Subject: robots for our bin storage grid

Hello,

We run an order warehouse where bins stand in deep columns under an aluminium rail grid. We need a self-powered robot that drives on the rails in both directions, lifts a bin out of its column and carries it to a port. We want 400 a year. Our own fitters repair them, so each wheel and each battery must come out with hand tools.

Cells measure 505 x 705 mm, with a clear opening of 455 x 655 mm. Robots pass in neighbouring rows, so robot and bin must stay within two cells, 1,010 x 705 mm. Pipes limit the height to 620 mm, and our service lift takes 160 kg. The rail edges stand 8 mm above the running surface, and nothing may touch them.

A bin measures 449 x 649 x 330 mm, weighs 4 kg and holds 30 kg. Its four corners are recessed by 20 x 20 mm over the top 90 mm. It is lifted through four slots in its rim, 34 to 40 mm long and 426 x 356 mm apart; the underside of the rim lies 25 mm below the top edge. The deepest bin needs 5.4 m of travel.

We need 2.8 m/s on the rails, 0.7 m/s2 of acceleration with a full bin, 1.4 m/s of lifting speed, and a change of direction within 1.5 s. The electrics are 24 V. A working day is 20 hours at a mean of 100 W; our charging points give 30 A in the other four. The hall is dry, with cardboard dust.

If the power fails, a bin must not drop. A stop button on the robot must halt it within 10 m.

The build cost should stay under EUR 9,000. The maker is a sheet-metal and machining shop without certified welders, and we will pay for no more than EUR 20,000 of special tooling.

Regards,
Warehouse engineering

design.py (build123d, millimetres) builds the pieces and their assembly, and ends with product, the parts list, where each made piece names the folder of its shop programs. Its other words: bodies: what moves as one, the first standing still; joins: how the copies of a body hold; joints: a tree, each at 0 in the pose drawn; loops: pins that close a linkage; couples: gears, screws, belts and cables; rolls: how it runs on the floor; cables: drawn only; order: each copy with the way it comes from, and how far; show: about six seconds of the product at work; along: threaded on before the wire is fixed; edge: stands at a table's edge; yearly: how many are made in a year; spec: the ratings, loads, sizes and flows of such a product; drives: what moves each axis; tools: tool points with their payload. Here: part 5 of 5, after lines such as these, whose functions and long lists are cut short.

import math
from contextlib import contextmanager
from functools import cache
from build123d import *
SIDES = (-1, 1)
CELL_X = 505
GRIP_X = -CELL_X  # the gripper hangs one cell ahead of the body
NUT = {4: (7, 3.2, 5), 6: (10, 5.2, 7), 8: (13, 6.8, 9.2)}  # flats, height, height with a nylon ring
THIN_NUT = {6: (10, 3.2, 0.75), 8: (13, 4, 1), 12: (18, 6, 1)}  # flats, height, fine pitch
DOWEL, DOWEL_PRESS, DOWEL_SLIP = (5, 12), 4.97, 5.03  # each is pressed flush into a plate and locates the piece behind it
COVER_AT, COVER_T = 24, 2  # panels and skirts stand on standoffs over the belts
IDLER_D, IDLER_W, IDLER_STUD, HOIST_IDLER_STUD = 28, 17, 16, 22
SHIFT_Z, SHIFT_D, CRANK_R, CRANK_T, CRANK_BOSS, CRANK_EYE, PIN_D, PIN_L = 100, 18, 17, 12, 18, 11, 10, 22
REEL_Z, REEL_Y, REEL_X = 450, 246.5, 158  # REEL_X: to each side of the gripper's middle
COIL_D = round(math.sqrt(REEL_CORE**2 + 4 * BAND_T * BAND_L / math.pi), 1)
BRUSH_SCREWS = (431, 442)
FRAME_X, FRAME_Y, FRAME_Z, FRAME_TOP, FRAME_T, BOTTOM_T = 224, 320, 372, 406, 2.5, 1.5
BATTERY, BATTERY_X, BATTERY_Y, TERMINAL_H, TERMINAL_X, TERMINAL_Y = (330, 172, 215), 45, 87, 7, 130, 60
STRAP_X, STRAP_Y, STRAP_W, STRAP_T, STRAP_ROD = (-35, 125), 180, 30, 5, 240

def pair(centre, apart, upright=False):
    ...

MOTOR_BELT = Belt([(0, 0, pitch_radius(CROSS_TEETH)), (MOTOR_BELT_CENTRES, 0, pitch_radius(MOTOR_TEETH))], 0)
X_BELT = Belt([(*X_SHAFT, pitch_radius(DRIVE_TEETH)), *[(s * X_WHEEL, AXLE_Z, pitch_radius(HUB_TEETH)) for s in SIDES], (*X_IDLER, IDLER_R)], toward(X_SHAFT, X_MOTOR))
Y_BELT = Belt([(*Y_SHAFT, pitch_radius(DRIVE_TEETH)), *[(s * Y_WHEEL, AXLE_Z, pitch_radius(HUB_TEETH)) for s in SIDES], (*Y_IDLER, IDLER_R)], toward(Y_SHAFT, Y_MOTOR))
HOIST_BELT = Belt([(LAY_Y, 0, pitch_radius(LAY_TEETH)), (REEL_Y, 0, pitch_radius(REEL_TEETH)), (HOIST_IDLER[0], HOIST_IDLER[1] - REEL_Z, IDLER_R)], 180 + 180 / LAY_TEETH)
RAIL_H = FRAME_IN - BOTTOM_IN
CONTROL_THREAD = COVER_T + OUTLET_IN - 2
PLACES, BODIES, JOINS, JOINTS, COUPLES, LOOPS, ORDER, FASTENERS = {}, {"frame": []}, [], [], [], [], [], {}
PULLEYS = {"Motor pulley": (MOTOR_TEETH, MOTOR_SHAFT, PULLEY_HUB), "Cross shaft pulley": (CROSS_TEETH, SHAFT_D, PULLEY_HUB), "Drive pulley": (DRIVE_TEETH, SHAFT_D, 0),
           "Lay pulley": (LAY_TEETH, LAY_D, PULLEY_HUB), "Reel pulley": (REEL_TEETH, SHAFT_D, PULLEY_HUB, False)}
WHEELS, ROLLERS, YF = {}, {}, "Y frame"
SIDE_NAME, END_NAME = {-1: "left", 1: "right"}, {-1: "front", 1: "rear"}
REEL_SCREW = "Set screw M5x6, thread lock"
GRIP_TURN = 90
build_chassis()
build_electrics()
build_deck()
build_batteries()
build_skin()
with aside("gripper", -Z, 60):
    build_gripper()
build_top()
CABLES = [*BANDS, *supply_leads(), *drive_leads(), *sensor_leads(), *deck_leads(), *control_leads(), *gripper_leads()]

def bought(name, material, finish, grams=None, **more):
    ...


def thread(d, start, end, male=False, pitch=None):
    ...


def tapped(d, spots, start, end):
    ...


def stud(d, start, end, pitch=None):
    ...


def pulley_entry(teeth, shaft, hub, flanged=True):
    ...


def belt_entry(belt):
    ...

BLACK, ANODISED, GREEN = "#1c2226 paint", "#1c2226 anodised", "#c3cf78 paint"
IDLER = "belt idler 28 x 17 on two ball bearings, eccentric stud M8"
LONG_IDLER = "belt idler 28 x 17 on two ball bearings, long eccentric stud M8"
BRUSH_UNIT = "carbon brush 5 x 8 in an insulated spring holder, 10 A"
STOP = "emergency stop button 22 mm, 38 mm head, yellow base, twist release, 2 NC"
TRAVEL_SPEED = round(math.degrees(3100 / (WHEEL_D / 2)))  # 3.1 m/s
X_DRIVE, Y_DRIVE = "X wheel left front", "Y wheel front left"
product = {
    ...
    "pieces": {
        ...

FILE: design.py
        "Idler stud": bought(IDLER, "steel C45", "zinc steel", 30, threads=stud(8, -4, -IDLER_STUD)),
        "Idler roller": bought(IDLER, "bearing steel 100Cr6", "steel", 55),
        "Hoist idler stud": bought(LONG_IDLER, "steel C45", "zinc steel", 42, threads=stud(8, -8, -HOIST_IDLER_STUD)),
        "Hoist idler roller": bought(LONG_IDLER, "bearing steel 100Cr6", "steel", 55),
        **{piece: pulley_entry(*size) for piece, size in PULLEYS.items()},
        "Motor belt": belt_entry(MOTOR_BELT),
        "X wheel belt": belt_entry(X_BELT),
        "Y wheel belt": belt_entry(Y_BELT),
        "Hoist belt": belt_entry(HOIST_BELT),
        "Lifting band": bought("lifting band 20 x 0.15, 6 m, stainless spring steel with rounded edges and punched ends", "stainless spring steel 301", "stainless steel", 140, flexible=True),
        "Band end": bought("punched lower end of the lifting band 20 x 0.15", "stainless spring steel 301", "stainless steel", flexible=True),
        "Wheel bearing inner ring": {"bought": "BEARING 6002"},
        "Wheel bearing outer ring": {"bought": "BEARING 6002"},
        "Gear bearing inner ring": {"bought": "BEARING 6001"},
        "Gear bearing outer ring": {"bought": "BEARING 6001"},
        "Shift bush": bought("flanged sintered bush 18 x 24 x 18, flange 30 x 3", "sintered bronze SINT-A50, oil-soaked", "bronze"),
        "Link bush": bought("flanged plain bush 10 x 12 x 10, flange 18, plastic", "filled pa6 with solid lubricant", "dark grey plastic"),
        "Battery": bought("AGM lead-acid battery 12 V 105 Ah, 330 x 172 x 222", "ABS", "#3a3f44 plastic", 31000,
                          threads=tapped(8, pair((0, TERMINAL_Y), 2 * TERMINAL_X), BATTERY[2] + TERMINAL_H, BATTERY[2] + TERMINAL_H - 14)),
        "Battery pad": bought("self-adhesive rubber strip 16 x 15, 120 long", "rubber EPDM", "black rubber"),
        "Rear battery pad": bought("self-adhesive rubber strip 16 x 19, 120 long", "rubber EPDM", "black rubber"),
        "Charge lug": bought("ring lug 6 mm2, M6, tinned, with insulated barrel", "copper", "tin"),
        "Braking resistor": bought("wirewound resistor 1 ohm 100 W in an aluminium case, with thermal fuse", "aluminium 6063-T6", "aluminium", 160),
        "Charge diode": bought("ideal diode module 40 V 50 A, potted", "PA6-GF30", "black plastic", 70),
        "Battery lug": bought("tubular cable lug 16 mm2, M8, tinned", "copper", "tin"),
        "Terminal boot": bought("push-on insulating boot for M8 battery terminals", "rubber EPDM", "black rubber"),
        "Cable clip": bought("self-adhesive cable clip 20 x 16, for bundles to 12 mm", "PA6", "grey plastic", 2),
        "Fuse box": bought("fuse box 24 V with two battery plugs, fuses 60 A, 40 A and 3 A", "PA6-GF30", "black plastic", 350),
        "Main contactor": bought("DC contactor 24 V 100 A with coil suppressor", "PA6-GF30", "grey plastic", 380),
        "Radio": bought("radio modem 2.4 GHz, 5 V, serial, with coaxial socket", "ABS", "grey plastic", 45),
        "Antenna": bought("stub antenna 2.4 GHz with bulkhead thread", "ABS", "black plastic", 8, threads=stud(6, 0, -14, THIN_NUT[6][2])),
        "Track sensor": bought("optical track sensor 24 V, 32 x 14 x 20", "ABS", "black plastic", 25),
        "Top switch": bought("inductive proximity switch 24 V, range 6 mm on all metals, 32 x 14 x 20", "PBT-GF30", "yellow plastic", 25),
        "Hook sensor": bought("inductive proximity switch 24 V, range 1.5 mm on all metals, 18 x 10 x 7", "PBT-GF30", "yellow plastic", 6),
        "Feeler switch": bought("plunger switch M8, spring return, 24 V 0.1 A", "stainless steel 303", "stainless steel", 14, threads=stud(8, 0, -7, THIN_NUT[8][2])),
        "Brush holder": bought(BRUSH_UNIT, "PA6-GF30", "black plastic", 18, threads=tapped(4, [(0, z - REEL_Z) for z in BRUSH_SCREWS], 0, 9)),
        "Carbon brush": bought(BRUSH_UNIT, "carbon", "dark grey", 2),
        "Fan": bought("axial fan 60 x 60 x 25, 24 V 2 W, 38 m3/h", "pbt, glass-filled", "black plastic", 64),
        "Stop button base": bought(STOP, "PA6", "#e8c012 plastic", 20, threads=stud(22, -0.5, -14, 1.5)),
        "Stop button head": bought(STOP, "PA6", "#d8391c plastic", 14),
        "Stop button nut": bought(STOP, "PA6", "grey plastic", 4, threads=[thread(22, (0, 0, 0), (0, 0, 6), pitch=1.5)]),
        "Stop button contacts": bought(STOP, "PA6", "grey plastic", 28),
        "Toggle switch": bought("toggle switch M6, on-off-on, SPDT, 3 A 30 V, right-angle terminals", "brass", "chrome", 6, threads=stud(6, 0, 8.5, THIN_NUT[6][2])),
        "Status lamp": bought("LED signal lamp 24 V, red, M8 x 1, angled lead", "PC", "red plastic", 5, threads=stud(8, 0, -CONTROL_THREAD, THIN_NUT[8][2])),
        "Service socket": bought("panel socket M12, 5 poles, keyed, angled lead", "brass", "nickel", 18, threads=stud(12, 0, -CONTROL_THREAD, THIN_NUT[12][2])),
        "Panel stud, thread lock": bought("low-head shoulder screw 5 x 2.5, M4", "steel", "blackened steel", threads=stud(4, -1, -6)),
        REEL_SCREW: bought("cup point set screw ISO 4029 M5x6", "alloy steel 45H", "blackened steel", threads=stud(5, 0, -6)),
        "Jaw shoulder screw, thread lock": bought("shoulder screw 5 x 6, M4, 12.9", "alloy steel 12.9", "blackened steel", threads=stud(4, -2, -8)),
        "Panel standoff": bought("hexagon standoff M4 x 24, stud 6", "steel", "zinc steel", threads=stud(4, 0, -6) + tapped(4, [(0, 0)], COVER_AT, COVER_AT - 10)),
        "Gripper standoff": bought("hexagon standoff M4 x 30, female", "brass", "nickel", threads=tapped(4, [(0, 0)], 0, 10) + tapped(4, [(0, 0)], RAIL_H, RAIL_H - 10)),
        "Circlip": bought("shaft circlip DIN 471 15 x 1, groove 14.3 x 1.1", "spring steel", "blackened spring steel", flexible=True),
        "Brake circlip": bought("shaft circlip DIN 471 11 x 1, groove 10.5 x 1.1", "spring steel", "blackened spring steel", flexible=True),
        "Charge grommet": bought("rubber grommet for a 22 mm hole, 22 x 16, 6 mm panel", "rubber", "black rubber"),
        "Axle washer": bought("large washer ISO 7093 M8, 8.4 x 24 x 2", "steel", "zinc steel"),
        "Tray grommet": bought("rubber grommet for a 35 mm hole, 35 x 28, 3 mm panel", "rubber", "black rubber"),
        "Feed grommet": bought("rubber grommet for a 10 mm hole, 10 x 7, 2.5 mm panel", "rubber", "black rubber"),
        "Top buffer": {"bought": "FOOT 10x3"},
        "Crank pin": {"bought": f"ISO2338 {PIN_D}x{PIN_L}"},
        "Jaw pin": {"bought": "ISO2338 3x6"},
        "Strap rod": {"bought": f"ROD M6x{STRAP_ROD}"},
        "Board standoff": {"bought": "STANDOFF M3x12"},
        "Gripper board standoff": {"bought": "STANDOFF M3x8"},
        "Dowel": {"bought": "ISO2338 {}x{}".format(*DOWEL)},
        "Nut M6": {"bought": "ISO4032 M6"},
        **{f"Lock nut M{d}": {"bought": f"ISO10511 M{d}"} for d in NUT},
        **{f"Thin nut M{d}": {"bought": f"ISO4035 M{d}x{size[2]}"} for d, size in THIN_NUT.items()},
        **{f"Clinch nut M{d}": {"bought": f"CLINCH M{d}"} for d in (4, 5, 6)},
        **FASTENERS,
        **{piece: {**entry, "finish": "zinc steel"} for piece, entry in FASTENERS.items() if piece.startswith("Countersunk")},
        "Lid screw M3x8": {**FASTENERS["Lid screw M3x8"], "finish": GREEN},
        **{piece: {**entry, "finish": "blackened steel"} for piece, entry in FASTENERS.items() if piece.startswith("Button screw M4")},
    },
    "bodies": BODIES,
    "joins": JOINS,
    "joints": JOINTS,
    "loops": LOOPS,
    "couples": COUPLES,
    # With a full bin the robot tips at 1.7 m/s2 of braking. It runs at 0.8: the controller holds the motors' braking current to 24 A (9 N m), and hoists with both wheel sets down.
    "drives": [  # belts and gears are counted at 93%
        {"joint": X_DRIVE, "by": ["Servo motor-2", "Servo motor shaft-2"], "rated": 12, "peak": 18, "speed": TRAVEL_SPEED},
        {"joint": Y_DRIVE, "by": ["Servo motor-1", "Servo motor shaft-1"], "rated": 12, "peak": 18, "speed": TRAVEL_SPEED},
        {"joint": "track shift", "by": ["Shift gear motor-1", "Shift gear motor output-1"], "rated": 35, "peak": 50, "speed": 180},
        {"joint": "right reel shaft", "by": ["Hoist motor-1", "Hoist motor shaft-1"], "rated": 15.5, "peak": 20, "speed": round(math.degrees(1600 / (COIL_D / 2))), "brake": True},
        *[{"joint": END_NAME[e] + " grip", "by": [f"Grip motor-{k}", f"Grip motor shaft-{k}"], "rated": 0.25, "peak": 0.5, "speed": 450} for k, e in enumerate(SIDES, 1)],
    ],
    "tools": [{"on": "Gripper frame-1", "at": [GRIP_X, 0, FRAME_Z], "payload_kg": 34}],  # 30 kg in a bin of 4 kg
    "rolls": {"along": [1, 0, 0], "wheels": [[name, f"Tyre-{k}"] for k, name in enumerate(WHEELS, 1) if name[0] == "X"], "driven_by": X_DRIVE},
    "edge": [-1, 0, CELL_X / 2 + 5],
    # Rails: 24 V from two 12 V 105 Ah batteries in series, each on its own plug of the fuse box (16 mm2).
    #   Charging, 30 A: rear pins > charge diode, which leaves the pins dead off the charger > fuse 40 A (6 mm2).
    #   Drives, 24 V, 50 A peak, one axis at a time: fuse 60 A > main contactor > power board, supply socket (6 mm2). That board makes 12 V and 3.3 V for its drivers.
    #   Logic and contactor coil, 24 V, 0.7 A: fuse 3 A > stop button (NC) > CPU board, which cuts itself off under 21.5 V and makes 5 V 1 A (encoders, radio) and 3.3 V 0.2 A.
    #   Gripper, 24 V, 1 A: fuse 1.5 A on the power board > brushes > reels > rear bands > clamps > gripper board, which makes 5 V.
    # Stop: the button is the robot's main switch. It cuts logic and contactor, and so every drive; its second NC contact cuts the brake's coil. Released, it only boots the CPU:
    #   on a start command that precharges the drives' rail, reads its voltage (a welded contactor shows there) and closes the contactor.
    #   Whenever the CPU's RUN line is low, or that rail is over 31 V, the power board switches the braking resistor across it (2 x 2.5 mm2): a rolling robot's motor
    #   feeds it through the bridge's diodes, with 19 A at first, and stops the robot within 8 m.
    # Power board: X and Y motors (32 A, 48 A peak), hoist motor (39 A, 50 A peak), each on 2 x 4 mm2, and shift motor (10 A, 2 x 1.5 mm2) on four MOSFET bridges with shunts
    #   that read both ways; brake coil (0.8 A, fuse 1.5 A) and both fans (0.1 A, fuses 0.5 A) on low-side switches with diodes. A 20-core lead joins it to the CPU board.
    # CPU board: battery voltage (state of charge, docking), three incremental encoders and the shift's absolute one, four track sensors, two top switches, radio with its antenna,
    #   two toggle switches, lamp and service socket, each on its own lead. RS-485 to the gripper: transceiver > brushes > reels > front bands > clamps > transceiver.
    # Gripper board: two grip motors with their encoders (0.4 A) on two bridges, four feeler switches, and the open and locked sensors of both hook bars.
    "cables": CABLES,
    "order": ORDER,
    "show": [
        {"move": {"track shift": -90}, "seconds": 0.5},
        {"move": {X_DRIVE: 270}, "seconds": 1},
        {"move": {"track shift": 0}, "seconds": 0.4},
        {"move": {"right reel shaft": 900}, "seconds": 1.2},
        {"move": {"front grip": GRIP_TURN, "rear grip": GRIP_TURN}, "seconds": 0.5},
        {"move": {"right reel shaft": 0}, "seconds": 1.2},
        {"move": {"track shift": 90}, "seconds": 0.5},
        {"move": {Y_DRIVE: 360}, "seconds": 1},
    ],
    "spec": {"size": [988, 700, 545], "grams": 145000, "volts": 24, "watts": 100, "run_hours": 20},  # watts: the mean over a working day
}
